Subject: Six-axis robot arm for 600 kg castings

Hello,

We build transfer cells for engine blocks and axle housings. Our lines now need a floor-mounted six-axis robot arm that lifts 600 kg, gripper included, with the load taken at the tool flange. The wrist centre must reach 2826 mm from the vertical axis. We expect to take 400 arms a year.

The arm lifts a casting about every 30 seconds, over two shifts. Every axis must manage at least 60 degrees a second. The base must swing 165 degrees to each side, and the wrist must bend 105 degrees to each side. We need it to return to a taught point within 0.2 mm.

Our cell crane limits the arm to 3000 kg. The part that stands still must stay inside a square of 1.4 m, centred on the vertical axis, because conveyors run past on both sides. The air carries dust and the cells are hosed down, so we ask for IP65.

Our foundation plates are already laid. Each takes eight M24 bolts in four pairs. Each pair is 485 mm out from the centre, with 215 mm between its two bolts. Tools bolt to an ISO 9409-1 flange with a 200 mm pitch circle: eleven M12, a 12 mm locating hole and a 125 mm centring. Our control cabinet stands apart and supplies 400 V motor power and 24 V. One motor cable and one data cable run from it to the rear of the base.

The arm will be built by a foundry with its own machine shop. Their moulds take twelve chills at most, and they can't cut bevel teeth.

Please send us your proposal.

Regards,
Head of Cell Engineering

# The design

## What 600 kg at 2826 mm asks

I divide the reach into 500 mm from the vertical axis to the shoulder, 1300 mm to the elbow and 1025 mm to the wrist centre. The wrist line lies 55 mm below the elbow, so the reach is 500 + 1300 + √(1025² + 55²) = 2826 mm. The tool flange is 290 mm further out.

At full stretch the payload alone puts 5.9 kN × 2.615 m = 15.4 kNm on the shoulder. With the arm's own weight I estimate 27.5 kNm. About 19 kN hangs at the shoulder, 0.5 m out, so the whole robot tilts on its foot with 27.5 + 0.5 × 19 = 37 kNm. That is 4 × 37 / (8 × 0.99) = 19 kN on the most loaded anchor, which is light for an M24 (proof load 212 kN in class 8.8).

## Three choices that set the layout

| Choice | Option | At the brief's limits | Result |
|---|---|---|---|
| Holding the shoulder | Drive alone | 27,500 / (50 Nm × 0.85) needs 647:1, which gives 28°/s from 3000 rpm | Too slow |
| | Steel coil spring | 59 kJ at 1.55 J/cm³ is about 300 kg of wire | Too heavy |
| | Oil cylinder on nitrogen | Two 3.5 l accumulators of 11 kg | Chosen |
| Wrist motors | In the wrist | Two 155 mm motors side by side need 310 mm; the neck is 232 mm | Don't fit |
| | Behind the elbow | Three shafts through the arm | Chosen |
| Link arm | Fork round the elbow | The second cheek meets the elbow motor | Blocked |
| | One side only | Some 4.5 kNm of twist in the link arm | Chosen |

## The counterbalance

The cylinder has a 90 mm bore and a 40 mm rod, and pulls on an ear 176 mm from the shoulder axis. It is shortest with the link arm upright and lengthens by 252 mm. The working area is 5105 mm², so the pull is 92 kN at 180 bar and at most 128 kN at the 250 bar limit.

With the link arm held level and the gas back at room temperature, the pressure is 180 × 6.42 / 5.42 = 213 bar. That gives 109 kN × 0.172 m = 18.7 kNm and leaves the drive about 8.8 kNm.

The barrel wall is 10 mm. Its hoop stress is 25 × (55² + 45²) / (55² − 45²) = 126 MPa, against a yield of 355 MPa. The welds, which each lift loads anew, are not in that sum; their fatigue must be calculated before release.

Overfilling or a fire could drive the oil past 250 bar and the accumulators' 330. A bursting disc in the manifold's lower port therefore opens at 300 bar, within 5%, so at 315 at the latest. The barrel then stands at 126 × 315 / 250 = 159 MPa.

## What each axis needs and gets

Torques are in kNm. Standing loads use estimated masses.

| Axis | Standing load | Drive, continuous / peak | Reducer | Speed |
|---|---|---|---|---|
| A1 | 0 | 9.6 / 28.7 | 14.7 | 80°/s |
| A2 | 8.8 | 10.2 / 30.6 | 14.7 | 75°/s |
| A3 | 7.9 | 10.9 / 32.8 | 11 | 70°/s |
| A4 | 1.8 | 4.4 / 9.2 | 4.4 | 70°/s |
| A5 | 1.8 | 4.4 / 9.2 | 4.4 | 70°/s |
| A6 | 0 if centred | 2.8 / 5.8 | 2.8 | 110°/s |

A1 turns about 10 t·m² at full stretch. Its peak torque gives 2.9 rad/s², so it reaches full speed in half a second.

The counterweight behind the elbow takes about 1.6 kNm off A3, which would otherwise stand at 9.5. It adds about 1.9 kNm to A2 at full stretch, and that is included in the 27.5.

Each main reducer's output is held by fifteen M16 on a 300 mm circle. They grip with 15 × 130 kN × 0.15 × 0.15 m = 44 kNm, above the peak of both A1 and A2.

## Three drives down one line

The three wrist motors stand in a column, 160 mm apart, which leaves 5 mm between their bodies. Spur gears bring them to one line. The lowest motor is 205 mm from that line, so an idler bridges the gap.

The A3 input shaft crosses above the wrist shafts. The 55 mm drop leaves 55 − 18 − 27 = 10 mm between it and the outer tube.

The innermost shaft turns at up to 2870 rpm. It is 22 mm thick over most of the 920 mm between its bearings, so it whirls at about (π/0.92)² × 0.0055 × 5170 = 332 rad/s, or 3170 rpm. That is only a tenth faster, so its thin ends and coupling must be added to the sum.

In the wrist, bought mitre gears turn two of the drives sideways, since the shop can't cut bevel teeth. Two toothed belts carry them 236 mm forward to the A5 axis. Every axis ends in a cycloidal reducer, which shrinks the play ahead of it. For example, 0.2 mm at the A4 wheel's 70 mm radius, divided by 165, is 17 µrad at the wrist.

## Pieces, materials and processes

At 400 a year the large shapes justify patterns and core boxes, but not permanent moulds. They are machined only where something fits.

| Pieces | Material | Process | What it asks of the shape |
|---|---|---|---|
| Base, column, link arm, wrist body, swivel housing | Ductile iron | Sand cast, milled | Cored rooms, 4 mm of stock on seats, few thick places to chill |
| Arm, wrist cover | Aluminium A356 | Sand cast, milled | Draft; 16 mm walls in the arm |
| Counterweight | Cast steel | Sand cast, milled | Open towards the motors |
| Motor plate | Aluminium 6061 | Milled | Worked from two sides |
| Wrist housing, A5 cap | Aluminium 6061 | Turned, drilled | Round steps |
| Spur gears | 16MnCr5 | Turned, hobbed, case-hardened | Bores ground last |
| Long shafts, couplings, cartridges, pulleys | C45 | Turned; keyways cut | Ground seats on shafts and cartridges |
| Barrel, its end, rear eye, manifold | S355 | Turned or milled, welded | V groove at the barrel's end |
| Piston rod, pivot pins, tool flange | 42CrMo4 | Turned | Chrome on the rod only |
| Drum, connector box, hood | DC01 sheet | Laser cut, rolled or folded | 2 and 3 mm sheet |

Aluminium is for the arm because it hangs 1300 mm from the shoulder. In iron the same casting would weigh 2.7 times as much.

## Bought parts and cables

I buy the six reducers, the six servo motors with brakes and resolvers, the mitre gears, belts, bearings, seals, accumulators and the bursting disc.

Both cabinet cables plug into a box on the rear of the drum. A 54 mm hose rolls round A1 in a U inside the drum. A 62 mm conduit climbs inside the link arm, and a 40 mm sleeve runs on to the arm's motors. No cable enters the wrist.

## Assembly and service

1. Bolt the A1 reducer to the base, lower the column on and fit its motor.
2. Bolt on the link arm with the A2 reducer, then the arm with the A3 reducer.
3. Bolt the wrist housing, with the outer tube in it, to the arm. Build the wrist on a bench with the two inner shafts in its couplings, and slide it in.
4. Add the rear gears, motor plate, motors and counterweight.
5. Pin on the counterbalance.
6. Close the base with the two drum halves. They come off sideways, so the hose can be reached without lifting the column.

An eccentric roller tightens each belt behind the wrist cover.

## Check against the brief

- **Payload and reach:** the reach of 2826 mm is met. Carrying 600 kg there is to be tested: the drives hold it on estimated masses, but A2 has only 1.4 kNm in hand, so the links must be weighed.
- **Speed:** the gearing gives 70°/s on the slowest axes; reaching it while raising the full load is to be tested.
- **Duty of 30 s:** to be tested. Raising the load at full stretch and full speed takes 8.8 × 1.31 / 0.85 = 13.6 kW from a 9 kW motor, which it can give only briefly. The motors' heating over a cycle, and the life of gears, belts and castings over two shifts, are still to be calculated.
- **Swing and bend:** met, 185° and 115° to each side. The wrist's drive has no end of its own, but at 120° the head's nose all but touches the wrist body, so the controller's limit is 115°, where 11 mm are free.
- **Return within 0.2 mm:** to be tested.
- **Mass:** not shown. 2650 kg is specified, but the pieces' masses have yet to be added up.
- **Standing part:** met. It reaches 603 mm to the rear over the connectors, which leaves 97 mm for the cables' plugs, and the foot is 1048 mm across.
- **IP65:** to be tested.
- **Foundation and tool flange:** met, with eight M24 holes 485 mm out in pairs 215 mm apart, and eleven M12 on 200 mm, a 12 mm hole and a 125 mm centring.
- **Supply:** both connectors are drawn; the heating of the 4 mm² leads, bundled at up to 27 A, needs a sum.
- **Foundry:** no bevel teeth to cut. Whether twelve chills suffice needs a solidification study of each casting.

Weak spots:

- A1, A4, A5 and A6 end at the controller's limits and have no mechanical stops. A1 needs a trailing stop between base and column that absorbs ½ × 10 × 1.4² = 9.8 kJ, plus 0.5 kJ for each degree through which the motor still pushes with its peak of 28.7 kNm, and A5 needs buffers, which may take some of its 10 spare degrees. A2's and A3's buffers are too small: on A2 the payload alone brings ½ × 4.1 × 1.31² = 3.5 kJ to 79 cm³ of polyurethane.
- If the gas is lost or the bursting disc opens, A2 must hold 27.5 kNm. That is within its peak but far over its continuous torque, so the pressure gauge needs regular checks. It must also carry a switch that stops the arm when the pressure falls, and A2's brake must then hold 27,500 / 240 = 115 Nm, which may call for a longer motor.
- The A6 output screws grip with 12 × 70 kN × 0.15 × 0.05 m = 6.3 kNm, and the motor's full 60 Nm would give 8.3. The A5 hub's screws hold 10.9 against 13.1, and the A4 output's 12.6 against 13.1. The controller therefore caps the wrist motors at 42 Nm, which gives 5.8 kNm on A6 and 9.2 on A4 and A5. Without that setting the screws can slip. Even with it, A6 has only 8% in hand when driving, and in braking the gears' friction adds to the motor's torque: 42 × 163 / 0.85 = 8.1 kNm. The cap must therefore come down to 30 Nm, which gives 5.8 kNm in braking.
- The belt for A6 sees 1.4 kN at peak, the small mitre gears see 44 Nm, and the A1 reducer's bearing sees the 37 kNm of tilt. A3's peak also reaches three times the rated torque of its reducer, and the capped wrist peaks reach 2.1 times that of theirs. The suppliers must confirm these.

## Lost gas and an overrun swing

The model that follows doesn't yet have the gauge's switch, the sized A2 brake, the A1 stop, the A5 buffers, big enough ones on A2 and A3 or the wrist motors' cap of 30 Nm. These six needs are missed, and all six hold up its release. Still to be worked out are:

- the way of the switch's lead off the swinging cylinder, and its place in the stop circuit
- a brake for 115 Nm and the motor that has room for it
- the stroke and strength of the A1 stop
- the size and place of the A5 buffers beside the nose, and the size of A2's and A3's

design.py (build123d, millimetres) builds the pieces and their assembly, and ends with product, the parts list, where each made piece names the folder of its shop programs. Part 1 of 5:

FILE: design.py
"""Six-axis robot arm for 600 kg at 2826 mm reach, with counterweight and hydropneumatic counterbalance."""

import functools
import math
from bisect import bisect
from itertools import accumulate
from typing import NamedTuple

from build123d import *


X, Y, Z = Vector(1, 0, 0), Vector(0, 1, 0), Vector(0, 0, 1)

# Axes. In each link's own coordinates x points forward, y to the robot's left and z up.
SHOULDER_X, SHOULDER_Z, LINK_LENGTH, WRIST_DROP, ARM_LENGTH, FLANGE_X = 500, 1045, 1300, 55, 1025, 290
POSE = {"A1": 60, "A2": -110, "A3": 90, "A4": 0, "A5": 0, "A6": 0}
RANGE = {"A1": (-185, 185), "A2": (-130, 20), "A3": (-100, 144), "A4": (-350, 350), "A5": (-115, 115), "A6": (-350, 350)}
SPEED = {"A1": 80, "A2": 75, "A3": 70, "A4": 70, "A5": 70, "A6": 110}
REDUCTION = {"A1": 225, "A2": 240, "A3": 257, "A4": 165, "A5": 246, "A6": 105}
EFFICIENCY = 0.85

STOCK = 4  # left on castings where they are machined
PRESS, SLIP, LEAD = 0.02, 0.05, 0.8  # interference of a press fit, play of a pilot, lead-in chamfer
SEAL_CORD, SEAL_GROOVE, SEAL_DEPTH = 3, 4, 2.5  # an O-ring in a groove is squeezed 16 %
MOTOR_CORD, MOTOR_CHAMFER = 1.5, 2.1  # the O-ring at a motor's pilot lies in a chamfer, and is squeezed 18 %
CIRCLIPS = {15: (14.3, 1), 20: (19, 1.2)}  # DIN 471: the groove's diameter and the ring's thickness
SET_SCREW, PORT_PLUG, TAP_PAST = 6, 8, 3  # each screw is as long as it is thick; the tap runs so far into the bore
PITCH = {3: 0.5, 4: 0.7, 5: 0.8, 6: 1, 8: 1.25, 10: 1.5, 12: 1.75, 16: 2, 20: 2.5, 24: 3}
CLEAR = {3: 3.4, 4: 4.5, 5: 5.5, 6: 6.6, 8: 9, 10: 11, 12: 13.5, 16: 17.5, 20: 22, 24: 26}
HEAD = {3: 5.5, 4: 7, 5: 8.5, 6: 10, 8: 13, 10: 16, 12: 18, 16: 24, 20: 30}


def around(count, start=0):
    return tuple(start + 360 * k / count for k in range(count))


def in_threes(count, step):
    return tuple(third + step * (k - (count - 1) / 2) for third in around(3) for k in range(count))


class Bolts(NamedTuple):
    m: int
    pcd: float
    angles: tuple


class Reducer(NamedTuple):
    """A cycloidal reducer along z: its flange's seat is at 0, and its output face at nose."""

    flange_d: float
    flange: float
    body_d: float
    back: float
    front: float
    nose: float
    output_d: float
    case_bolts: Bolts
    output_bolts: Bolts
    through: bool  # the output's bolts pass through it from behind
    sun_d: float
    bore: float


class Motor(NamedTuple):
    """A servo motor along z: its flange's face is at 0, and its shaft points to +z."""

    side: float
    length: float
    flange: float
    pilot_d: float
    shaft_d: float
    shaft: float
    key: tuple
    bolts: Bolts
    rated: float
    peak: float


# The bolt circles, of class 12.9 on degreased faces, hold by friction three times the torque of weight and payload.
MAIN_GEAR = Reducer(560, 35, 440, 65, 70, 85, 400, Bolts(16, 524, around(20)), Bolts(16, 300, in_threes(5, 15)), True, 56, 60)
A3_GEAR = Reducer(450, 28, 360, 65, 45, 65, 330, Bolts(12, 420, around(30, 6)), Bolts(16, 280, around(24, 7.5)), False, 38, 50)
A4_GEAR = Reducer(280, 22, 230, 55, 44, 82, 232, Bolts(10, 256, around(20, 9)), Bolts(12, 160, in_threes(5, 15)), True, 68, 60)
A5_GEAR = Reducer(270, 18, 220, 30, 36, 48, 196, Bolts(8, 248, around(24, 7.5)), Bolts(12, 152, around(18)), False, 26, 30)
A6_GEAR = Reducer(230, 22, 186, 43, 22, 40, 160, Bolts(8, 210, around(18)), Bolts(12, 100, around(12, 15)), False, 24, 28)
MAIN_MOTOR = Motor(190, 295, 16, 180, 32, 58, (10, 8, 45), Bolts(12, 215, around(4, 45)), 50, 150)
WRIST_MOTOR = Motor(155, 250, 14, 130, 22, 50, (6, 6, 40), Bolts(10, 165, around(4, 45)), 20, 42)  # it could peak at 60, but the controller caps it at what the wrist's screws hold
MOTOR_PILOT, PINION_SCREW, PINION_PLAY = 4, 16, 0.02  # a pinion slides onto its motor's keyed shaft, and a set screw holds it there
CASE_GROOVE, FACE_RINGS = (-10, -10 + SEAL_GROOVE), {MAIN_GEAR: (262, 332), A4_GEAR: (192,)}  # O-rings on a reducer's pilot, and beside bolts that pass through it


def facing(way, x=0, y=0, z=0):
    """The plane through a point that looks along an axis."""
    return Plane((x, y, z), x_dir=Y if abs(way.X) > 0.5 else X, z_dir=way)


def spots(plane, bolts, height=0):
    return [plane.from_local_coords((*polar(bolts.pcd / 2, a), height)) for a in bolts.angles]


def polar(r, angle, x=0, y=0):
    return x + r * math.cos(math.radians(angle)), y + r * math.sin(math.radians(angle))


def back_of(plane, height=0):
    """The same plane, raised by height and looking the other way."""
    return Plane(plane.origin + plane.z_dir * height, x_dir=plane.x_dir, z_dir=-plane.z_dir)


class Seat(NamedTuple):
    """A round face or bore that is machined: plane is its floor, deep its depth, raw the hole that is there already."""

    name: str
    plane: Plane
    d: float
    deep: float
    raw: float = 0
    island: float = 0
    kind: str = "face"  # "face" is walled, "open" runs out on all sides, "fit" is a bore with a lead-in
    run: Vector = Vector()  # a long pad: its round ends lie so far to each side of the middle
    lead: float = LEAD


class Holes(NamedTuple):
    """Holes that are drilled against way, from their points down."""

    name: str
    way: Vector
    points: list
    d: float
    depth: float
    pitch: float = 0
    sink: float = 0  # diameter of a counterbore or spot face, whose floor the points lie on
    high: float = 1  # how far above the points the metal may stand
    reamed: bool = False
    point: float = 140  # the drill's angle


def tapped(name, way, points, m, depth, **more):
    return Holes(name, way, points, m, depth, **{"pitch": PITCH.get(m), **more})


# Base
FOOT_R, FOOT_EDGE, SKIRT_R, SKIRT_Z, TROUGH_R, FLOOR_WALL = 522, 20, 452, 125, 416, 40
PAD_R, PAD_WIDTH, PAD_Z, ANCHOR_R, ANCHOR_GAP = 524, 310, 28, 485, 215
ANCHOR_LENGTH = PAD_Z + 4  # the anchor bolts are M24x65 and go on into the foundation plate; they are drawn as far as the floor
SLOT_Y, SLOT_Z = (168, 366), (44, 104)
DRUM_R, DRUM_TOP, DRUM_SHEET, DRUM_SCREW_Z, DRUM_SCREWS = 442, 568, 2, 146, (-80, 0, 80)
SPIGOT_R, SPIGOT_Z = DRUM_R - DRUM_SHEET - 0.1, 164
RELIEF_R, RELIEF = (280, 430), 8  # the underside stands clear of the floor between these radii
PEDESTAL_R, PEDESTAL_FOOT_R, PEDESTAL_WALL, PILOT_DEPTH = 222, 250, 40, 5

# Column
PLATE_R, PLATE_Z, PLATE_TOP = 452, 574, 596
A1_SEAT = facing(-Z, z=540)
A2_SEAT = facing(-Y, SHOULDER_X, -130, SHOULDER_Z)
MOTOR_SETBACK = 100  # from a main reducer's seat to its motor's face
A1_MOTOR, A2_MOTOR = A1_SEAT.offset(-MOTOR_SETBACK), A2_SEAT.offset(-MOTOR_SETBACK)
A2_FLANGE_R, A2_FLANGE, COLUMN_WALL = 286, 30, 20
A2_FRONT_BOLTS = MAIN_GEAR.case_bolts._replace(angles=tuple(range(-27, 118, 18)))
A2_REAR_BOLTS = MAIN_GEAR.case_bolts._replace(angles=(252, 270, 288))
TAIL_X, TAIL_Z, TAIL_R, TAIL_Y, TAIL_FACE = -397, 846, 85, (-190, 98), -246
WELL = ((-150, -168), (138, 138))  # the opening over the A1 motor
HARNESS_HOLE, HARNESS_D, LEAD_HOLE, LEAD_HOLE_D = (-286, -256), 66, (-290, 680), 64
HOOD_X, HOOD_Y, HOOD_FOOT, HOOD_TOP, HOOD_SHEET = (-392, -232), (-194, -304), PLATE_TOP + 4, 742, 3
PLATE_CLAMP, CLAMP_GAP, CLAMP_HEIGHT, CLAMP_FOOT = (60, -384), 98, 44, 12
# One row for each place round the column: x, z on the link arm's side; x, y, z where it is widest; x, y, z on the crease; x, z on the window
COLUMN_ROWS = [
    (740, 1045, 738, 40, 1045, 728, 112, 1045, 668, 1045), (708, 1165, 706, 40, 1164, 699, 102, 1160, 645, 1130),
    (620, 1253, 619, 50, 1251, 614, 118, 1243, 580, 1195), (500, 1285, 500, 70, 1283, 498, 156, 1274, 490, 1214),
    (372, 1245, 360, 100, 1250, 364, 205, 1238, 400, 1185), (200, 1095, 170, 140, 1138, 205, 280, 1120, 325, 1120),
    (20, 935, -40, 170, 998, 35, 335, 960, 275, 1040), (-150, 790, -205, 190, 845, -85, 365, 795, 255, 965),
    (-265, 650, -320, 195, 660, -160, 380, 645, 262, 905), (-280, 520, -340, 195, 500, -160, 385, 520, 290, 868),
    (0, 490, -50, 200, 470, 50, 400, 500, 345, 845), (290, 540, 270, 150, 520, 250, 335, 585, 420, 838),
    (480, 700, 480, 90, 680, 445, 262, 725, 510, 858), (640, 845, 640, 55, 832, 618, 185, 850, 595, 905),
    (718, 942, 716, 45, 935, 704, 135, 940, 650, 972)]
WINDOW = Plane((450, 208, 1030), x_dir=(1, -0.38, 0), z_dir=(0.38, 1, 0.16))
WINDOW_OUTLINE = [(244, 33, 155), (49, 230, 340), (-232, 161, 95), (-178, -95, 325), (25, -190, 210), (212, -176, 158)]

# Stops at the ends of A2 and A3: two lugs, a lug of the link arm between them, and a buffer where they meet. Angles are seen from the link arm's side.
# The other axes end at the controller's limits; A1's trailing stop and A5's buffers are left out
BUFFER_D, BUFFER_H, LUG_Y = 50, 40, -146
A2_STOP_R, A2_STOP_Y, A2_LUG = 318, -155, (-55, -47)
A3_STOP_R, A3_STOP_Y, A3_LUG = 262, -156, (-110, -70)
A2_STOPS = (A2_LUG[1] - RANGE["A2"][0] - 90, A2_LUG[0] - RANGE["A2"][1] - 90)
A3_STOPS = (A3_LUG[1] + RANGE["A3"][1] - 90, A3_LUG[0] + RANGE["A3"][0] - 90)

# Link arm
LINK_ROWS = [(0, 252, 252), (150, 232, 246), (300, 197, 229), (500, 167, 206), (750, 152, 190), (1000, 158, 187), (1150, 177, 190), (LINK_LENGTH, 193, 193)]  # z, width to the rear and to the front
LINK_CROWN = [(116, -187), (84, -191), (40, -206), (14, -246), (0, -300), (0, -328), (7, -360), (15, -383), (20, -390), (44, -395), (116, -401)]  # inset, y
LINK_ROOM = [(120, -210), (88, -214), (54, -226), (35, -256), (22, -302), (23, -330), (34, -368), (56, -374), (120, -379)]
HUB_R, HUB_Y, HEAD_R, HEAD_POCKET_R, HEAD_FLOOR = 246, (-171, -250), 190, 162, -236
EYE_X, EYE_Z, EAR_R, EAR_Y = -172, -35, 88, (-358, -386)
LINK_PADS, LINK_PAD_SIZE, LINK_PAD_Y, LINK_PAD_GAP = (225, 985), (132, 70), -392, 40
LINK_PLUG_Z, LINK_PLUG_D, CONDUIT_Y, CONDUIT_D, CONDUIT_HOLE = 875, 40, -298, 62, 84
LINK_CLAMP = (55, -254, -5)
FORK_X, FORK_TOP, FORK_BLENDS, MOUTH_BLEND = (-340, -8), 120, (80, 25), 50  # the walls run out into the hub and the ear in these radii

# Arm
A3_SEAT, A3_MOTOR, A3_BOSS_R = facing(-Y, y=-140), facing(-Y, y=126), 229
ARM_REAR, ARM_FRONT, MOTOR_FACE, ARM_WALL = -315, 510, -340, 16
ARM_ROWS = [(ARM_REAR - STOCK, -348, 158, 120, 6.5), (-200, -316, 160, 121, 4.6), (-50, -270, 153, 122, 3.9), (100, -238, 134, 123, 3.6), (250, -217, 106, 125, 3.1), (390, -203, 91, 132, 2.4), (ARM_FRONT + STOCK, -195, 85, 140, 2)]  # x, bottom, top, half width, fullness
ARM_CAP_X, ARM_CAP_D, ARM_CAP_Y, ARM_BOSSES = 269, 90, 126, ((305, 42), (305, -162))
ARM_CLAMP = (262, -42, 114)
BULKHEAD = (-206, -178)
PLATE_BOLTS = [(y, z) for y in (-96, 96) for z in (-300, -180, -20, 110)]

# Counterweight
WEIGHT_ROWS = [(-860, -326, 158, 280), (-760, -346, 184, 304), (-620, -354, 200, 312), (-480, -352, 198, 296), (-340, -334, 174, 240), (-250, -308, 140, 182), (-190, -280, 112, 146)]  # x, bottom, top, crown
WEIGHT_Y, WEIGHT_BLOCK_X, WEIGHT_SHELL_Y, WEIGHT_SEAT = 52, -615, 121, 124
WEIGHT_PADS, WEIGHT_GRIP = (-252, 88), 26
WEIGHT_CORE = (90, -230, 220, 60)  # a cored pocket behind the motors, from y, z to y, z
WEIGHT_BOLTS = [(x, z) for x in (-290, -245) for z in WEIGHT_PADS]

A4_SEAT = facing(X, 590, 0, -WRIST_DROP)
NECK_X, NECK_R = A4_SEAT.origin.X + A4_GEAR.nose - ARM_LENGTH, 116
HOUSING_BOLTS = A4_GEAR.case_bolts._replace(angles=around(20))
A5_SEAT, A6_SEAT = facing(Y, y=85), facing(X, 215)
WRIST_ROWS = [(NECK_X - STOCK, -116, 116, 116, 2), (-310, -128, 122, 116, 2.2), (-240, -156, 152, 118, 3), (-160, -163, 184, 122, 3.8), (-80, -163, 194, 128, 4.4), (10, -163, 194, 129, 4.4)]  # x, y from, y to, half height, fullness
FORK_GAP, CROTCH_X, CHEEK_R, CHEEK_Y = (-122, 137), -150, 131, 198
CROSS_X, BELT_CASE, BELT_CASE_R, BELT_RIM, BELT_FLOOR, COVER_Y = -236, (-324, 124), (100, 118), 24, -134, -168
COVER_GASKET, COVER_GAP, COVER_RIM, COVER_TOP, COVER_WALL = 1, 0.8, 22, -214, 6
COVER_BOLTS = [(-312, 0), *((x, side * z) for x, z in ((-274, 84), (-204, 93), (-134, 96), (-64, 99), (6, 101), (86, 66)) for side in (-1, 1))]
HUB_D, HUB_FLANGE_D, HUB_FLANGE, HUB_BOLTS = 182, 230, 16, Bolts(8, 208, around(24))
CAP_D, CAP_H, CAP_BOLTS = 124, 10, Bolts(5, 96, around(4, 20))
SWIVEL_R, SWIVEL_Y, NOSE_R = 112, -118, 115
TOOL_D, TOOL_RIM, TOOL_NECK_D, TOOL_PILOT, TOOL_BOLTS = 250, 12, 194, 125, Bolts(12, 200, around(12, 90)[1:])  # ISO 9409-1-200-11-M12

# Wrist drive: distances are along each shaft, from where the mitre gears' axes cross
MODULE, BACKLASH, GEAR_FACE = 2, 0.2, 20
WHEEL_TEETH, PINION_TEETH, A5_TEETH = 70, 45, (22, 23)
MOTOR_Z = {"A4": 60, "A5": -100, "A6": -260}
IDLER_Z = MOTOR_Z["A6"] + MODULE * PINION_TEETH
GEAR_X = {"A5": -312, "A6": -288, "A4": -246}
OUTER_D, MIDDLE_D, INNER_D = 50, 35, 15
MIDDLE_BORE, INNER_BODY_D = 24, 22  # the inner shaft is thicker between its ends, so that it runs below its whirling speed
BEARINGS = {"6004": (20, 42, 12), "6007": (35, 62, 14), "6010": (50, 80, 16), "6302": (15, 42, 13), "61820": (100, 125, 13)}
NEEDLE, THRUST = (15, 21, 14), (15, 28, 3)
SEAT_6004, SEAT_6007, SEAT_6010, SEAT_6302 = (BEARINGS[size][1] - PRESS for size in ("6004", "6007", "6010", "6302"))
NEEDLE_SEAT = NEEDLE[1] - PRESS
KEY, SMALL_KEY, LONG_KEY = (6, 6, 20), (5, 5, 16), (5, 5, 28)
MITRE_MODULE, MITRE_TEETH, MITRE_FACE, MITRE_BORES = 2.5, (36, 20), (16, 10), ((42, 66), (21, 39))
CARTRIDGE_D, CARTRIDGE, CARTRIDGE_FLANGE_D, CARTRIDGE_FLANGE, CARTRIDGE_BOLTS = 100, (64, 142), 130, 8, Bolts(6, 116, around(4, 45))
CARTRIDGE_SEAT = CARTRIDGE[1] - CARTRIDGE_FLANGE
STUB_BEARINGS, STUB_END = (66, 121), 158
PULLEY_TEETH, BELT_PITCH, BELT_WIDTH, BELT_PLANES, SHAFT_END = 36, 8, 20, (150, 174), 201
PULLEY_D, BELT_BACK = PULLEY_TEETH * BELT_PITCH / math.pi - 1.37, 2.6
# A flanged roller presses on each belt's back. A half turn of its eccentric hub takes up 8 of the belt's 776.
ROLLER_D, ROLLER_X, ROLLER_Z, ECCENTRIC, ROLLER_HUB = 60, (-144, -92), 37, 5, (36, 24)
ROLLER_SEAT = BELT_PLANES[0] - (ROLLER_HUB[1] - BELT_WIDTH) / 2
ROLLER_SCREWS = (ROLLER_X[0] - ECCENTRIC, ROLLER_X[1] + ECCENTRIC)

# Counterbalance, along x from its rear pivot. Over its stroke of 252 the oil rises from its filling pressure to the peak, and the rod pulls with 92 to 126 kN.
NITROGEN_BAR, FILL_BAR, PEAK_BAR, BURST_BAR = 165, 180, 250, 300
BALANCER_Y, PIN_D, PIN_SEAT_D, ROD_PIN_D, EYE_R, EYE_WIDTH = -305, 60, 75, 50, 88, 80
BARREL_D, BARREL_BORE, BARREL, ROD_D = 110, 90, (110, 465), 40
MANIFOLD, MANIFOLD_HALF, PORT_Z, GAUGE_Z = (440, 510), 195, 150, 112
GLAND_D, GLAND_BORE, GLAND_BOLTS, GLAND_FLANGE, GLAND_SPIGOT, GLAND_NOSE = 128, 92, Bolts(10, 110, around(8, 22.5)), 18, 24, 18
ACCUMULATOR_D, ACCUMULATOR_LENGTH, ACCUMULATOR_NECK = 180, 245, 22
ROD_EYE_R, ROD_EYE_WIDTH, ROD_EYE_SHANK, ROD_LENGTH, ROD_THREAD, PISTON = 54, 48, 104, 466, 30, (-40, 12)

# Connector box
BOX_WIDTH, BOX_Z, BOX_DEPTH, BOX_SHEET, BOX_LIP, BOX_HOLE_Z, BOX_STUD_Z = 244, (232, 476), 110, 3, 26, 305, (252, 456)
LID_WIDTH, LID_GASKET, LID_GAP = 266, 3, 2
STUD_LENGTH, TERMINAL, LOCK_WASHER = 15, 1.2, 0.7
CLINCH_HOLES, HOSE_GLAND_D = {3: 4.2, 4: 5.4, 5: 6.4}, 63
BOARD, BOARD_HOLES, BOARD_Z, STANDOFF = (150, 80, 1.6), (140, 70), 398, 12
HEADERS, HEADER_ROW, LINK_HEADER, HEADER_HEIGHT = (-55, -33, -11, 11, 33, 55), -31, (-64, 8), 6

# Harness: the hose in the base, the sleeve on the arm, and each motor's power and resolver lead
HOSE_D, SLEEVE_D, LEADS, PLUG_LENGTH = 54, 40, (13, 8), 58


def rounded(corners, plane=Plane.XY):
    """A closed outline through corners (u, v) or (u, v, radius)."""
    points, runs = [Vector(c[0], c[1]) for c in corners], []
    for k, corner in enumerate(corners):
        at, before, after = points[k], (points[k - 1] - points[k]).normalized(), (points[(k + 1) % len(points)] - points[k]).normalized()
        if len(corner) == 2:
            runs.append([at])
            continue
        half = math.radians(before.get_angle(after)) / 2
        reach, middle = corner[2] / math.tan(half), (before + after).normalized() * corner[2] * (1 / math.sin(half) - 1)
        runs.append([at + before * reach, at + middle, at + after * reach])
    runs, edges = [[plane.from_local_coords(p) for p in run] for run in runs], []
    for run, following in zip(runs, runs[1:] + runs[:1]):
        if len(run) == 3:
            edges.append(Edge.make_three_point_arc(*run))
        if (run[-1] - following[0]).length > 1e-5:
            edges.append(Edge.make_line(run[-1], following[0]))
    return Wire(edges)


def oblong(u0, v0, u1, v1, r):
    return [(u0, v0, r), (u1, v0, r), (u1, v1, r), (u0, v1, r)]


def grown(corners, by):
    """The outline moved outward; its corners run anticlockwise."""
    points, out = [Vector(c[0], c[1]) for c in corners], []
    for k, corner in enumerate(corners):
        a, b = (points[k] - points[k - 1]).normalized(), (points[(k + 1) % len(points)] - points[k]).normalized()
        p = points[k] + (a + b).cross(Z) * by / (1 + a.dot(b))
        out.append((p.X, p.Y, *(max(r + math.copysign(1, a.cross(b).Z) * by, 1) for r in corner[2:])))
    return out


def turned(profile, plane=Plane.XY):
    """A profile (radius, height) revolved about the plane's normal."""
    return Solid.revolve(Face(rounded(profile, Plane(plane.origin, x_dir=plane.x_dir, z_dir=-plane.y_dir))), 360, Axis(plane.origin, plane.z_dir))


def disc(d, low, high, plane=Plane.XY, bore=0):
    return turned([(bore / 2, low), (d / 2, low), (d / 2, high), (bore / 2, high)], plane)


def slab(corners, low, high, plane=Plane.XY):
    return Solid.extrude(Face(rounded(corners, plane.offset(low))), plane.z_dir * (high - low))


def stepped(corners, levels, plane=Plane.XY):
    """An outline that tapers straight from level to level: (inset, height)."""
    return Solid.make_loft([rounded(grown(corners, -inset), plane.offset(height)) for inset, height in levels], ruled=True)


def eased(rows, count=24):
    """Rows of numbers or points at even steps along the smooth curve that the given rows steer, from the first to the last."""
    mix = lambda a, b, t: [p * (1 - t) + q * t for p, q in zip(a, b)]
    ends = [rows[0], *(mix(a, b, 0.5) for a, b in zip(rows[1:-2], rows[2:-1])), rows[-1]]
    fine = [mix(mix(a, row, k / 12), mix(row, b, k / 12), k / 12) for a, row, b in zip(ends, rows[1:], ends[1:]) for k in range(12)] + [list(rows[-1])]
    run = [0, *accumulate(math.hypot(*(abs(q - p) for p, q in zip(a, b))) for a, b in zip(fine, fine[1:]))]
    places = [(min(bisect(run, s := run[-1] * k / (count - 1)), len(run) - 1) - 1, s) for k in range(count)]
    return [mix(fine[i], fine[i + 1], (s - run[i]) / (run[i + 1] - run[i])) for i, s in places]


def loop(points):
    return Wire([Edge.make_spline([Vector(p) for p in points], periodic=True, parameters=list(range(len(points) + 1)))])


def section(x, y0, y1, z0, z1, fullness, draft=2):
    """The outline across x of a casting that is parted along its middle in y: 2 is an ellipse, 7 nearly square."""
    half_y, half_z, edges = (y1 - y0) / 2, (z1 - z0) / 2, []
    lean = math.tan(math.radians(draft)) * min(fullness - 2, 1)
    for side in (1, -1):
        points = []
        for k in range(17):
            c, s = math.cos(math.pi * k / 16), math.sin(math.pi * k / 16)
            r = (abs(c) ** fullness + abs(s) ** fullness) ** (-1 / fullness)
            points.append(Vector(x, (y0 + y1) / 2 + side * half_y * r * s, (z0 + z1) / 2 + side * r * c * (half_z - lean * half_y * r * s)))
        edges.append(Edge.make_spline(points, [Vector(0, side, -side * lean), Vector(0, -side, -side * lean)]))
    return Wire(edges)


def lug(r0, r1, a0, a1):
    """The outline of a lug between two radii and two angles."""
    middle = (a0 + a1) / 2
    return [polar(r0, a0), (*polar(r1, a0), 6), (*polar(r1, middle), 100), (*polar(r1, a1), 6), polar(r0, a1), polar(r0, middle)]


def stop_plane(centre, r, y, angle, way):
    """The face of a lug that stands a buffer's height off that angle; way is 1 where it looks clockwise."""
    u, v = polar(1, angle)
    normal = Vector(v, 0, -u) * way
    return Plane(Vector(centre[0] + r * u, y, centre[1] + r * v) - normal * BUFFER_H, x_dir=(u, 0, v), z_dir=normal)


def stop_lug(plane, inward, tail, outward=30):
    """The lug of a stop, with a rib that runs out on its flange."""
    side = Plane(plane.origin, x_dir=plane.x_dir, z_dir=plane.x_dir.cross(-plane.z_dir))
    return slab([(-inward, 0), (outward, 0, 5), (outward - 2, 34, 20), (-inward, tail)], -29, 29, side)


def stop_rib(plane, way, side, radii, heights):
    """The web that ties a buffer's lug to its flange; side lies across the joint's axis."""
    spot = side.to_local_coords(plane.origin)
    a = math.degrees(math.atan2(spot.Y, spot.X)) + way / 2
    return stepped([polar(radii[0], a), (*polar(radii[1], a), 6), (*polar(radii[1] - 2, a + 6 * way), 12), polar(radii[0] + 4, a + 26 * way)][::way], [(0, heights[0]), (1, heights[1])], side)


def cutters(cuts):
    """What the mill and the drills take off, one list of solids for each cut."""
    for cut in cuts:
        if isinstance(cut, Seat) and cut.run.length:
            r, half = cut.d / 2, cut.run.length
            yield [slab(oblong(-half - r, -r, half + r, r, r), 0, cut.deep, Plane(cut.plane.origin, cut.run, cut.plane.z_dir))]
            continue
        if isinstance(cut, Seat):
            r, inner = cut.d / 2, cut.island / 2
            mouth = [(r, cut.deep - cut.lead), (r + cut.lead, cut.deep), (r + cut.lead, cut.deep + 0.5)] if cut.kind == "fit" else [(r, cut.deep)]
            yield [turned([(inner, 0), (r, 0), *mouth, (inner, mouth[-1][1])], cut.plane)]
            continue
        r, core, depth = cut.d / 2, (cut.d - cut.pitch) / 2, cut.depth + 3 * cut.pitch
        tip = [(0, -depth - (core / math.tan(math.radians(cut.point / 2)) if cut.d <= 25 else 0)), (core, -depth)]
        thread = [(core, -cut.depth), (r, -cut.depth)] if cut.pitch else []
        mouth = [(r, 0), (cut.sink / 2, 0), (cut.sink / 2, cut.high)] if cut.sink else [(r, cut.high)]
        yield [turned([*tip, *thread, *mouth, (0, cut.high)], Plane(point, z_dir=cut.way)) for point in cut.points]


def set_screw_hole(hub_d, shaft_d, z):
    """Through a hub's wall, opposite its key."""
    return tapped("Set screw", -X, [Vector(-hub_d / 2, 0, z)], SET_SCREW, (hub_d - shaft_d) / 2 + TAP_PAST)


def port_holes(planes, depth, high=2):
    """A grease port's thread, and the way behind it."""
    return [hole for plane in planes for hole in (tapped("Grease port", plane.z_dir, [plane.origin], PORT_PLUG, PORT_PLUG + 3, high=high), Holes("Grease way", plane.z_dir, [plane.origin], 6, depth, high=high, point=118))]


def machined(blank, cuts):
    with BuildPart() as piece:
        add(blank)
        for kind in (Seat, Holes):
            if solids := [solid for group in cutters(cut for cut in cuts if isinstance(cut, kind)) for solid in group]:
                add(solids, mode=Mode.SUBTRACT, clean=False)
    return piece.part


# ---------------------------------------------------------------- Castings

PEDESTAL_TOP = A1_SEAT.origin.Z - MAIN_GEAR.nose + PILOT_DEPTH
ANCHORS = [Vector(ANCHOR_R, side * ANCHOR_GAP / 2, PAD_Z).rotate(Axis.Z, a) for a in around(4) for side in (-1, 1)]
DRUM_ANGLES = [a + half for half in (0, 180) for a in DRUM_SCREWS]
BASE_DRAINS = Holes("Drain holes", Z, [Vector(*polar(340, a), FLOOR_WALL) for a in around(8, 22.5)], 9, FLOOR_WALL - RELIEF + 1)
BASE_EARTH = facing(Z, *polar(TROUGH_R + 15, 200), SPIGOT_Z - 2)
BASE_CUTS = [
    Seat("Foot", facing(-Z), 2 * PAD_R + 40, STOCK + 1, 2 * RELIEF_R[1] - 8), Seat("Inner foot", facing(-Z), 2 * RELIEF_R[0] + 8, STOCK + 1, 2 * (PEDESTAL_FOOT_R - PEDESTAL_WALL) - 4),
    BASE_DRAINS,
    Seat("Pedestal top", facing(Z, z=PEDESTAL_TOP), 2 * PEDESTAL_R + 6, STOCK + 1, 216),
    Seat("Reducer pilot", facing(Z, z=PEDESTAL_TOP - PILOT_DEPTH), MAIN_GEAR.output_d + SLIP, PILOT_DEPTH, 216, kind="fit"),
    Seat("Drum seat", facing(Z, z=SKIRT_Z), 2 * SPIGOT_R + 42, SPIGOT_Z - SKIRT_Z + 1, island=2 * SPIGOT_R),
    tapped("Reducer bolts", Z, spots(A1_SEAT, MAIN_GEAR.output_bolts, MAIN_GEAR.nose), 16, 28),
    Holes("Anchor holes", Z, ANCHORS, CLEAR[24], PAD_Z + 1, sink=48, high=12),
    Holes("Locating holes", Z, [Vector(0, side * ANCHOR_R, PAD_Z) for side in (-1, 1)], 20, PAD_Z + 2, sink=30, high=12, reamed=True),
    Seat("Earth pad", BASE_EARTH, 60, 3), tapped("Earth screw", Z, [BASE_EARTH.origin], 6, 14),
    *(tapped("Drum screw", X.rotate(Axis.Z, a), [Vector(*polar(SPIGOT_R, a), DRUM_SCREW_Z)], 6, 14) for a in DRUM_ANGLES)]


@functools.cache
def base_body():
    top, foot = PEDESTAL_TOP + STOCK, PEDESTAL_FOOT_R - PEDESTAL_WALL
    with BuildPart() as base:
        add(turned([(foot, -STOCK), (RELIEF_R[0], -STOCK), (RELIEF_R[0] + 6, RELIEF, 8), (RELIEF_R[1] - 6, RELIEF, 8), (RELIEF_R[1], -STOCK), (FOOT_R + 1, -STOCK), (FOOT_R, FOOT_EDGE, 10), (SKIRT_R - 2, SKIRT_Z + 3), (SPIGOT_R + 4, SKIRT_Z + 3), (SPIGOT_R + 3, SPIGOT_Z, 3),
                    (TROUGH_R + 5, SPIGOT_Z, 4), (TROUGH_R, FLOOR_WALL, 14), (PEDESTAL_FOOT_R, FLOOR_WALL, 20), (PEDESTAL_R, top), (110, top), (112, top - 50, 6), (PEDESTAL_R - PEDESTAL_WALL, top - 50, 20)]))
        for a in around(4):
            side = Plane.XY.rotated((0, 0, a))
            add(stepped(oblong(TROUGH_R + 20, -PAD_WIDTH / 2, PAD_R, PAD_WIDTH / 2, 30), [(0, -STOCK), (1, PAD_Z), (4, PAD_Z + 3)], side))
            add(stepped(oblong(SKIRT_R + 5, 16 - PAD_WIDTH / 2, PAD_R + 80, PAD_WIDTH / 2 - 16, 24), [(4, PAD_Z + 3), (0, PAD_Z + 8), (-3, SKIRT_Z)], side), mode=Mode.SUBTRACT)
    return base.part


def foot_slots():
    sides = [sorted((side * SLOT_Y[0], side * SLOT_Y[1])) for side in (-1, 1)]
    slots = [slab(oblong(y0, SLOT_Z[0], y1, SLOT_Z[1], 16), *ends, facing(X)) for y0, y1 in sides for ends in ((-FOOT_R, -60), (60, FOOT_R))]
    return [slot - disc(2 * TROUGH_R - 40, 0, SKIRT_Z) for slot in slots]


def base_casting():
    return base_body() - foot_slots()


def make_base():
    return machined(base_casting(), BASE_CUTS)


def motor_cuts(name, plane, motor, face_d, raw):
    """A motor's face, pilot and tapped holes."""
    out = back_of(plane)
    return [Seat(f"{name} face", out, face_d, STOCK + 1, raw), Seat(f"{name} pilot", out.offset(-MOTOR_PILOT - 1), motor.pilot_d + SLIP, MOTOR_PILOT + 1, raw, kind="fit", lead=MOTOR_CHAMFER),
            tapped(f"{name} screws", out.z_dir, spots(plane, motor.bolts), motor.bolts.m, 2 * motor.bolts.m - 2)]


def reducer_cuts(name, plane, gear, face_d):
    """A reducer's seat and the bore for its body."""
    raw = gear.body_d - 2 * STOCK
    return [Seat(f"{name} seat", plane, face_d, STOCK + 1, raw), Seat(f"{name} bore", plane.offset(-gear.back - 1), gear.body_d + SLIP, gear.back + 1, raw, kind="fit")]


def buffer_cuts(planes):
    return [tapped("Buffer", plane.z_dir, [plane.origin], 10, 18) for plane in planes]


A2_BUFFERS = [stop_plane((SHOULDER_X, SHOULDER_Z), A2_STOP_R, A2_STOP_Y, a, way) for a, way in zip(A2_STOPS, (1, -1))]
TAIL_CORE = 68
TAIL_PIN, GROMMET = facing(-Y, TAIL_X, TAIL_FACE, TAIL_Z), facing(-Y, LEAD_HOLE[0], TAIL_Y[0], LEAD_HOLE[1])
PLATE_CLAMP_SCREWS = [Vector(PLATE_CLAMP[0], PLATE_CLAMP[1] + side * CLAMP_GAP / 2, PLATE_TOP + 4) for side in (-1, 1)]
HOOD_SCREWS = [Vector(HOOD_X[0] + 28, y, HOOD_FOOT) for y in (HOOD_Y[0] - 30, HOOD_Y[1] + 22)]
GREASE_PORT = dict(m=18, depth=24, pitch=1.5, sink=28, high=STOCK + 1)  # all gear rooms are packed with lithium grease, NLGI 2
COLUMN_PLUGS = [facing(Z, 0, -138, A1_MOTOR.origin.Z - 5), *(facing(Y, SHOULDER_X, A2_MOTOR.origin.Y - 5, SHOULDER_Z + side * 138) for side in (1, -1))]
# A gauge cartridge zeroes A1, A3 and A5; their notches, and the cartridges of the other axes, are left out
A1_GAUGE = facing(Z, *polar(PLATE_R + 22, 160), PLATE_TOP + 2)
PLATE_HOLES = Holes("Dress-pack holes", Z, [Vector(*polar(436, a), PLATE_TOP) for a in (70, 90, 110, 255, 300, 315)], 9, PLATE_TOP - PLATE_Z + 1, high=2)
COLUMN_DRAIN = Holes("Drain hole", -Z, [Vector(-320, 0, PLATE_Z)], 12, 40)  # water that gets in round the A1 motor runs off through the drum
COLUMN_CUTS = [
    PLATE_HOLES, COLUMN_DRAIN,
    *reducer_cuts("A1", A1_SEAT, MAIN_GEAR, MAIN_GEAR.flange_d + 16),
    tapped("A1 case bolts", -Z, spots(A1_SEAT, MAIN_GEAR.case_bolts), 16, 30),
    *reducer_cuts("A2", A2_SEAT, MAIN_GEAR, 2 * A2_FLANGE_R + 4),
    Holes("A2 front bolts", Y, spots(A2_SEAT, A2_FRONT_BOLTS, 8 - A2_FLANGE), CLEAR[16], A2_FLANGE - 7, sink=26, high=22),
    tapped("A2 rear bolts, through", -Y, spots(A2_SEAT, A2_REAR_BOLTS)[:-1], 16, A2_FLANGE + 5), tapped("A2 rear bolt, blind", -Y, spots(A2_SEAT, A2_REAR_BOLTS)[-1:], 16, A2_FLANGE - 1),
    *motor_cuts("A1 motor", A1_MOTOR, MAIN_MOTOR, 240, 90), *motor_cuts("A2 motor", A2_MOTOR, MAIN_MOTOR, 240, 90),
    Seat("Tail face", TAIL_PIN, 150, STOCK + 1, TAIL_CORE),
    Seat("Tail bore", TAIL_PIN.offset(-88), PIN_SEAT_D, 88, TAIL_CORE, kind="fit"),
    *(tapped("Grease port", plane.z_dir, [plane.origin], **GREASE_PORT) for plane in COLUMN_PLUGS),
    Seat("Clamp pad", facing(Z, *PLATE_CLAMP, PLATE_TOP + 4), 63, STOCK + 1, run=Y * 48),
    tapped("Clamp screws", Z, PLATE_CLAMP_SCREWS, 8, 16),
    tapped("Hood screws", Z, HOOD_SCREWS, 8, 16),
    tapped("Gauge cartridge", Z, [A1_GAUGE.origin], 12, 23, pitch=1, sink=22, high=8),
    *buffer_cuts(A2_BUFFERS)]


def column_contours(wall=0):
    """The column's body as contours, from the link arm's side to the window; with wall, the room inside."""
    side = Plane((0, A2_SEAT.origin.Y + A2_FLANGE / 2, SHOULDER_Z), z_dir=(0, 1, -0.02))
    on = lambda plane, x, z: Vector(x, (plane.origin - Vector(x, 0, z)).dot(plane.z_dir) / plane.z_dir.Y, z)
    rows = []
    for row in COLUMN_ROWS:
        first, widest, crease, window = on(side, *row[:2]), Vector(row[2:5]), Vector(row[5:8]), on(WINDOW, *row[8:])
        out = (window - WINDOW.origin).normalized()
        rows.append([first, Vector(widest.X * 0.7 + first.X * 0.3, first.Y + 50, widest.Z * 0.7 + first.Z * 0.3), widest, crease + (widest - crease) * 0.2, crease,
                     crease + (window + out * 30 - crease) * 0.25, window + out * 40 - WINDOW.z_dir * 2, window + out * 14])
    if wall:
        rows = [[row[k] for k in (0, 2, 4, 7)] for row in rows]
        normal = lambda i, k: (rows[(i + 1) % len(rows)][k] - rows[i - 1][k]).cross(rows[i][min(k + 1, 3)] - rows[i][max(k - 1, 0)]).normalized()
        rows = [[point + normal(i, k) * wall * 1.15 for k, point in enumerate(row)] for i, row in enumerate(rows)]
        for row, given in zip(rows, COLUMN_ROWS):
            row[0], row[3] = on(side.offset(wall), row[0].X, row[0].Z), on(WINDOW, *given[8:]) * 0.9 + WINDOW.origin * 0.1 - WINDOW.z_dir * wall
            row[2:3] = [row[2] + (row[1] - row[2]) * 0.3, row[2] + (row[3] - row[2]) * 0.3]
        return [Wire([loop(points).edge().trim(k / 3, (k + 1) / 3) for k in range(3)]) for points in eased(list(zip(*rows)), 28)]
    return [loop(points) for points in eased(list(zip(*rows)))]


TAIL = [(-372, 560), (250, 560), (250, 770, 40), (176, 880, 60), (128, 1002, 40), (-518, 915, TAIL_R)]
EDGE = [(14, 0), (6.5, 1.5), (1.5, 6.5), (0, 14)]  # a rounded edge, as insets and heights


def tail_body(wall=0):
    near, far = -TAIL_Y[0] - wall, -TAIL_Y[1] + wall
    levels = [*((i + wall + 3, far + h) for i, h in EDGE), (wall, 0), *((i + wall + 4, near - h) for i, h in EDGE[::-1])]
    return stepped(TAIL, levels, facing(-Y))


@functools.cache
def column_body():
    shoulder = facing(-Y, SHOULDER_X, 0, SHOULDER_Z)
    seat, gear_r = -A2_SEAT.origin.Y, MAIN_GEAR.body_d / 2
    with BuildPart() as column:
        add(Solid.make_loft(column_contours()))
        add(tail_body())
        split(bisect_by=Plane.XY.offset(PLATE_Z + 8))
        add(turned([(0, A1_SEAT.origin.Z - STOCK), (A2_FLANGE_R - 2, A1_SEAT.origin.Z - STOCK), (A2_FLANGE_R, PLATE_Z - 5), (A2_FLANGE_R + 5, PLATE_Z), (PLATE_R - 3, PLATE_Z), (PLATE_R - 1, PLATE_Z + 2), (PLATE_R, PLATE_TOP, 6), (gear_r + 24, PLATE_TOP + 5), (gear_r + 8, PLATE_TOP + 28), (0, PLATE_TOP + 30)]))
        add(turned([(0, seat - A2_FLANGE), (A2_FLANGE_R, seat - A2_FLANGE, 6), (A2_FLANGE_R - 1, seat + STOCK), (0, seat + STOCK)], shoulder))
        add(stepped([polar(272, 96), (*polar(322, 128), 12), (*polar(318, 135), 8), polar(262, 135)], [(0, seat - A2_FLANGE - 6), (1, seat - 3)], shoulder))
        add([stop_lug(A2_BUFFERS[0], 28, 130), stop_lug(A2_BUFFERS[1], 28, 60)])
        add([stop_rib(plane, way, shoulder, (A2_FLANGE_R - 12, A2_STOP_R + 26), (seat - A2_FLANGE + 2, seat - 3)) for plane, way in zip(A2_BUFFERS, (1, -1))])
        add(turned([(0, -90), (78, -90), (72, STOCK), (0, STOCK)], TAIL_PIN))
        add(turned([(0, -10), (56, -10), (52, 8, 5), (0, 8)], facing(Y, TAIL_X, TAIL_Y[1], TAIL_Z)))
        add(stepped(oblong(HOOD_X[0] + 12, HOOD_Y[1] + 2, HOOD_X[0] + 44, HOOD_Y[0] - 12, 14), [(0, PLATE_Z + 2), (1, HOOD_FOOT)]))
        add(stepped(oblong(-22, -62, 22, 62, 10), [(0, -20), (1, 4 + STOCK)], facing(Z, *PLATE_CLAMP, PLATE_TOP)))
        add(stepped(oblong(-50, -22, 20, 22, 18), [(0, -20), (1, 4)], A1_GAUGE.rotated((0, 0, 160))))
    return column.part


def column_window():
    """The egg-shaped window, with a bevelled lip."""
    return stepped(WINDOW_OUTLINE, [(3, -42), (0, -6), (-8, 2)], WINDOW)


def gear_room(plane, gear, through, raw, gap=5):
    """The cored room for a reducer's body, and the hole for its input shaft."""
    r = gear.body_d / 2 - STOCK
    return turned([(0, 12), (r, 12), (r, 1 - gear.back - gap), (r - 1, -gear.back - gap), (raw / 2, -gear.back - gap), (raw / 2, -through), (0, -through)], plane)


def column_casting():
    with BuildPart() as room:
        add(Solid.make_loft(column_contours(COLUMN_WALL), ruled=True))  # the cored room
        add(tail_body(COLUMN_WALL))
        split(bisect_by=Plane.XY.offset(PLATE_TOP + 14))
        for seat in (A1_SEAT, A2_SEAT):
            r, face = MAIN_GEAR.body_d / 2 + 18, -MOTOR_SETBACK - STOCK
            add(turned([(0, 0), (r, 0), (r, face + 21), (r - 7, face + 14), (165, face + 14), (158, face + 6), (120, face + 6), (118, face), (0, face)], seat), mode=Mode.SUBTRACT)
        add(disc(142, TAIL_FACE - TAIL_Y[1], 0, TAIL_PIN), mode=Mode.SUBTRACT)  # a tube carries the tail pin's moment into both walls
    with BuildPart() as column:
        add(column_body())
        add(room.part, mode=Mode.SUBTRACT)
        add(column_window(), mode=Mode.SUBTRACT)
        add(slab(oblong(*WELL[0], *WELL[1], 60), 760, 1200), mode=Mode.SUBTRACT)
        add([gear_room(seat, MAIN_GEAR, MOTOR_SETBACK + 12, 90, gap=3) for seat in (A1_SEAT, A2_SEAT)], mode=Mode.SUBTRACT)
        add(disc(TAIL_CORE, TAIL_FACE - TAIL_Y[1] - 20, 10, TAIL_PIN), mode=Mode.SUBTRACT)
        add([slab(oblong(-HARNESS_D, -HARNESS_D / 2, HARNESS_D, HARNESS_D / 2, HARNESS_D / 2), PLATE_Z - 10, PLATE_TOP + 14, facing(Z, *HARNESS_HOLE).rotated((0, 0, -50))), disc(LEAD_HOLE_D, -30, 10, GROMMET)], mode=Mode.SUBTRACT)
    return column.part


def make_column():
    return machined(column_casting(), COLUMN_CUTS)


A2_OUTPUT = facing(-Y, y=A2_SEAT.origin.Y - MAIN_GEAR.nose)
A3_OUTPUT = facing(-Y, 0, A3_SEAT.origin.Y - A3_GEAR.nose, LINK_LENGTH)
ROD_PIN = facing(-Y, EYE_X, EAR_Y[1], EYE_Z)
ROD_PIN_BOLTS, ROD_PIN_HEAD_D = Bolts(8, 84, around(4, 45)), 110
HUB_SEAT = ROD_PIN.offset(EAR_Y[1] - HUB_Y[1])
LINK_PLUG = facing(Y, 0, LINK_CROWN[0][1] + 2, LINK_PLUG_Z)
LINK_CLAMP_SCREWS = [Vector(LINK_CLAMP) + X * side * CLAMP_GAP / 2 for side in (-1, 1)]
LINK_VENTS = Holes("Vents", -Y, [Vector(x, -246, z) for x in (-40, 40) for z in (-70, LINK_LENGTH - 60, LINK_LENGTH + 60)], 9, 36, high=6)
LINK_PIN_CORE, LINK_PIN_SEAT = ROD_PIN_D - 4, Holes("Pin seat", -Y, [HUB_SEAT.offset(STOCK).origin], ROD_PIN_D, 29, reamed=True)
LINK_BUFFER = back_of(stop_plane((0, LINK_LENGTH), A3_STOP_R - 2, A3_STOP_Y - 4, A3_LUG[0], -1), BUFFER_H)
LINK_CUTS = [
    LINK_VENTS, *buffer_cuts([LINK_BUFFER]),
    *(Seat(f"{name} output seat", back_of(plane), gear.output_d + SLIP, PILOT_DEPTH + 1, gear.output_bolts.pcd - 64, kind="fit") for name, plane, gear in (("A2", A2_OUTPUT, MAIN_GEAR), ("A3", A3_OUTPUT, A3_GEAR))),
    tapped("A2 output bolts", Y, spots(A2_OUTPUT, MAIN_GEAR.output_bolts), 16, 24),
    Holes("A3 output bolts", -Y, spots(A3_OUTPUT, A3_GEAR.output_bolts, 26), CLEAR[16], 27, sink=26, high=14),
    Seat("Ear face", ROD_PIN, ROD_PIN_HEAD_D + 4, 18, 44),
    Seat("Ear bore", ROD_PIN.offset(-32), ROD_PIN_D + 12, 32, 44, kind="fit"),
    LINK_PIN_SEAT,
    tapped("Pin screws", -Y, spots(ROD_PIN, ROD_PIN_BOLTS), 8, 16),
    tapped("Pad holes", -Y, [Vector(side * LINK_PAD_GAP / 2, LINK_PAD_Y, z) for z in LINK_PADS for side in (-1, 1)], 10, 12),
    tapped("Clamp screws", -Y, LINK_CLAMP_SCREWS, 8, 16),
    Seat("Plug face", LINK_PLUG, 50, STOCK + 1), Seat("Plug hole", LINK_PLUG.offset(-30), LINK_PLUG_D, 30, kind="fit")]

def link_contour(inset, y):
    """The link arm's outline, set in."""
    low, high = LINK_ROWS[0][1] - inset, LINK_ROWS[-1][1] - inset
    right, left = (Edge.make_spline([Vector(side * (widths[side > 0] - inset), y, z) for z, *widths in LINK_ROWS], [Z, Z]) for side in (1, -1))
    arc = lambda r, z, way: Edge.make_three_point_arc((r, y, z), (0, y, z + way * r), (-r, y, z))
    return Wire([right, arc(high, LINK_LENGTH, 1), left, arc(low, 0, -1)])


@functools.cache
def link_body():
    side, head = facing(-Y), facing(-Y, z=LINK_LENGTH)
    with BuildPart() as link:
        add(Solid.make_loft([link_contour(*level) for level in eased(LINK_CROWN, 36)]))
        add(turned([(0, -HUB_Y[0]), (HUB_R - 1, -HUB_Y[0], 3), (HUB_R + 1, -HUB_Y[1] + 2), (0, -HUB_Y[1] + 2)], side))
        add(turned([(0, 189), (HEAD_R - 1, 189, 2), (HEAD_R, 296), (0, 296)], head))
        add(stepped([(-284, -123, EAR_R), (-40, -123, EAR_R), (-40, 300), (-152, 300)], [(0, -EAR_Y[0] - 6), (1, -EAR_Y[1] - 4), (8, -EAR_Y[1] + STOCK)], side))
        horn = [(226, 186), (293, 186, 5), (294, -LUG_Y, 4), (340, -LUG_Y, 6), (338, 190, 30), (226, 244)]
        add(Solid.revolve(Face(rounded(horn, Plane((0, 0, 0), x_dir=X.rotate(Axis.Y, -A2_LUG[0]), z_dir=-Z.rotate(Axis.Y, -A2_LUG[0])))), A2_LUG[1] - A2_LUG[0], Axis((0, 0, 0), -Y)))
        add(stepped(lug(238, 292, *A3_LUG), [(0, -LUG_Y), (0, 236)], head))
        add(turned([(0, -14), (34, -14), (30, STOCK), (0, STOCK)], LINK_PLUG))
        add(slab([(1090, 420), (1250, 350, 300), (1500, 262), (1500, 420)], -300, 300, Plane((0, 0, 0), x_dir=Z, z_dir=X)), mode=Mode.SUBTRACT)
        mouth = [(-330, -330), (330, -330), (330, -90), (190, 46, 120), (20, 46, 140), (-126, -123, EAR_R), (-330, -123)]
        front = Plane((mouth[2][0], 0, mouth[2][1]), x_dir=-Y, z_dir=(mouth[2][0] - mouth[3][0], 0, mouth[2][1] - mouth[3][1]))
        add(slab(mouth, -HUB_Y[1], 420, side) & slab([(-HUB_Y[1], 0, MOUTH_BLEND), (420, 0), (420, 900), (-HUB_Y[1], 900)], -900, 900, front), mode=Mode.SUBTRACT)
        add(stepped(oblong(-62, -20, 62, 12, 8), [(0, -8), (1, 0)], facing(-Y, *LINK_CLAMP)))
        for z in LINK_PADS:
            add(stepped(oblong(-LINK_PAD_SIZE[0] / 2, z - LINK_PAD_SIZE[1] / 2, LINK_PAD_SIZE[0] / 2, z + LINK_PAD_SIZE[1] / 2, 8), [(2, -LINK_PAD_Y), (-2, 410)], side), mode=Mode.SUBTRACT)
        flute = Plane((12, -460, 605), x_dir=-Y, z_dir=Z)
        add(Solid.revolve(Face(Wire([Edge.make_three_point_arc(*(flute.from_local_coords(p) for p in ((57, 0, -330), (68, 0, 0), (57, 0, 330)))), *Wire.make_polygon([flute.from_local_coords(p) for p in ((57, 0, 330), (0, 0, 330), (0, 0, -330), (57, 0, -330))], close=False).edges()])), 360, Axis(flute.origin, Z)), mode=Mode.SUBTRACT)
        add(turned([(0, -HEAD_FLOOR - 6), (52, -HEAD_FLOOR - 6), (56, -HEAD_FLOOR - 12), (96, -HEAD_FLOOR - 12), (108, -HEAD_FLOOR), (HEAD_POCKET_R - 3, -HEAD_FLOOR, 5), (HEAD_POCKET_R + 3, 420), (0, 420)], head), mode=Mode.SUBTRACT)
        for plane, gear, deep in ((A2_OUTPUT, MAIN_GEAR, 60), (A3_OUTPUT, A3_GEAR, 40)):
            r, relief = gear.body_d / 2 + 2, gear.output_bolts.pcd / 2 - 30
            add(turned([(0, -RELIEF), (relief - 4, -RELIEF, 6), (relief, STOCK), (gear.output_d / 2 - 6, STOCK), (gear.output_d / 2 - 4, PILOT_DEPTH + 1), (r, PILOT_DEPTH + 1), (r + 1.5, deep), (0, deep)], back_of(plane)), mode=Mode.SUBTRACT)
    return link.part


def link_hollows():
    """The room inside the link arm, the fork for the counterbalance's rod, and the conduit's way out at the head."""
    side = facing(-Y)
    room = Solid.make_loft([link_contour(*level) for level in eased(LINK_ROOM)]) & slab(oblong(-300, 10, 300, LINK_LENGTH - 128, 20), 180, 420, side)
    room -= [disc(2 * HUB_R + 4, 150, -HUB_Y[1] + 1, side), disc(2 * HEAD_R + 6, 150, 420, facing(-Y, z=LINK_LENGTH))]
    cheek = HUB_Y[1] - 0.5
    fork = slab([(EAR_Y[0], -200), (cheek, -200), (cheek, FORK_TOP, FORK_BLENDS[0]), (EAR_Y[0], FORK_TOP, FORK_BLENDS[1])], *FORK_X, facing(X)) - turned([(0, -4), (32, -4), (31, STOCK), (0, STOCK)], HUB_SEAT)
    return [room, fork, disc(CONDUIT_HOLE, LINK_LENGTH - 220, LINK_LENGTH - 130, facing(Z, y=CONDUIT_Y)), disc(44, -40, 30, ROD_PIN),
            turned([(0, STOCK - 29), (LINK_PIN_CORE / 2, STOCK - 29), (LINK_PIN_CORE / 2, 0), (27, STOCK), (27, STOCK + 1), (0, STOCK + 1)], HUB_SEAT)]


def link_casting():
    with BuildPart() as link:
        add(link_body())
        for hollow in link_hollows():
            add(hollow, mode=Mode.SUBTRACT)
    return link.part


def make_link_arm():
    return machined(link_casting(), LINK_CUTS)


ARM_BUFFER, ARM_STOP = (stop_plane((0, 0), A3_STOP_R, A3_STOP_Y, a, way) for a, way in zip(A3_STOPS, (1, -1)))
A3_PORTS = [Plane(Vector(A3_BOSS_R - 4, -108, 0).rotate(Axis.Y, -a), z_dir=Vector(4, -3, 0).rotate(Axis.Y, -a)) for a in (120, -72)]  # they slant in behind the reducer
ARM_MOUTH, ARM_BACK = facing(X, ARM_FRONT, 0, -WRIST_DROP), facing(-X, ARM_REAR, 0, MOTOR_Z["A5"])
ARM_CAP, ARM_PILOT_D, ARM_PILOT = facing(Y, ARM_CAP_X, ARM_CAP_Y, -WRIST_DROP), 220, 8
ARM_CLAMP_SCREWS = [Vector(ARM_CLAMP) + X * side * CLAMP_GAP / 2 for side in (-1, 1)]
PLATE_DOWELS, DOWEL_D = [(-96, -100), (96, -100)], 10  # both dowels are pressed into the arm
A3_GAUGE, GAUGE_LUG = facing(Y, -60, -96, -274), 38
ARM_CUTS = [
    Seat("Rear face", ARM_BACK, 600, STOCK + 1, kind="open"),
    Seat("Bearing seat", facing(-X, BULKHEAD[0] + BEARINGS["6010"][2], 0, -WRIST_DROP), SEAT_6010, BEARINGS["6010"][2], 70, kind="fit"),
    tapped("Motor plate screws", -X, [Vector(ARM_REAR, y, z) for y, z in PLATE_BOLTS], 12, 26),
    Holes("Motor plate dowels", -X, [Vector(ARM_REAR, y, z) for y, z in PLATE_DOWELS], DOWEL_D, 18, reamed=True),
    Seat("Front face", ARM_MOUTH, 290, STOCK + 1, ARM_PILOT_D - 2 * STOCK),
    Seat("Front pilot", ARM_MOUTH.offset(-ARM_PILOT - 2), ARM_PILOT_D + SLIP, ARM_PILOT + 2, ARM_PILOT_D - 2 * STOCK, kind="fit"),
    tapped("Wrist screws", X, spots(ARM_MOUTH, HOUSING_BOLTS), 10, 24),
    *reducer_cuts("A3", A3_SEAT, A3_GEAR, 2 * A3_BOSS_R + 2),
    Seat("Seal bore", A3_SEAT.offset(-A3_GEAR.back - 15), 52, 10, 42, kind="fit"),
    tapped("A3 case bolts", -Y, spots(A3_SEAT, A3_GEAR.case_bolts), 12, 26),
    *motor_cuts("A3 motor", A3_MOTOR, MAIN_MOTOR, 280, 90),
    Seat("Cap face", ARM_CAP, 116, STOCK + 1, ARM_CAP_D - 2 * STOCK), Seat("Cap bore", ARM_CAP.offset(-14), ARM_CAP_D, 14, ARM_CAP_D - 2 * STOCK, kind="fit"),
    tapped("Supplementary load", Y, [Vector(x, 120, z) for x, z in ARM_BOSSES], 12, 16, sink=26, high=STOCK + 1),
    *(Seat("Counterweight pad", facing(Y, -268, WEIGHT_SEAT, z), 63, STOCK + 1, run=X * 36) for z in WEIGHT_PADS),
    tapped("Counterweight bolts", Y, [Vector(x, WEIGHT_SEAT, z) for x, z in WEIGHT_BOLTS], 16, 31),
    tapped("Clamp screws", Z, ARM_CLAMP_SCREWS, 8, 26),
    tapped("Gauge cartridge", -Y, [A3_GAUGE.offset(-GAUGE_LUG).origin], 12, GAUGE_LUG + 2, pitch=1),
    *port_holes(A3_PORTS, 65, high=9), *buffer_cuts([ARM_BUFFER])]
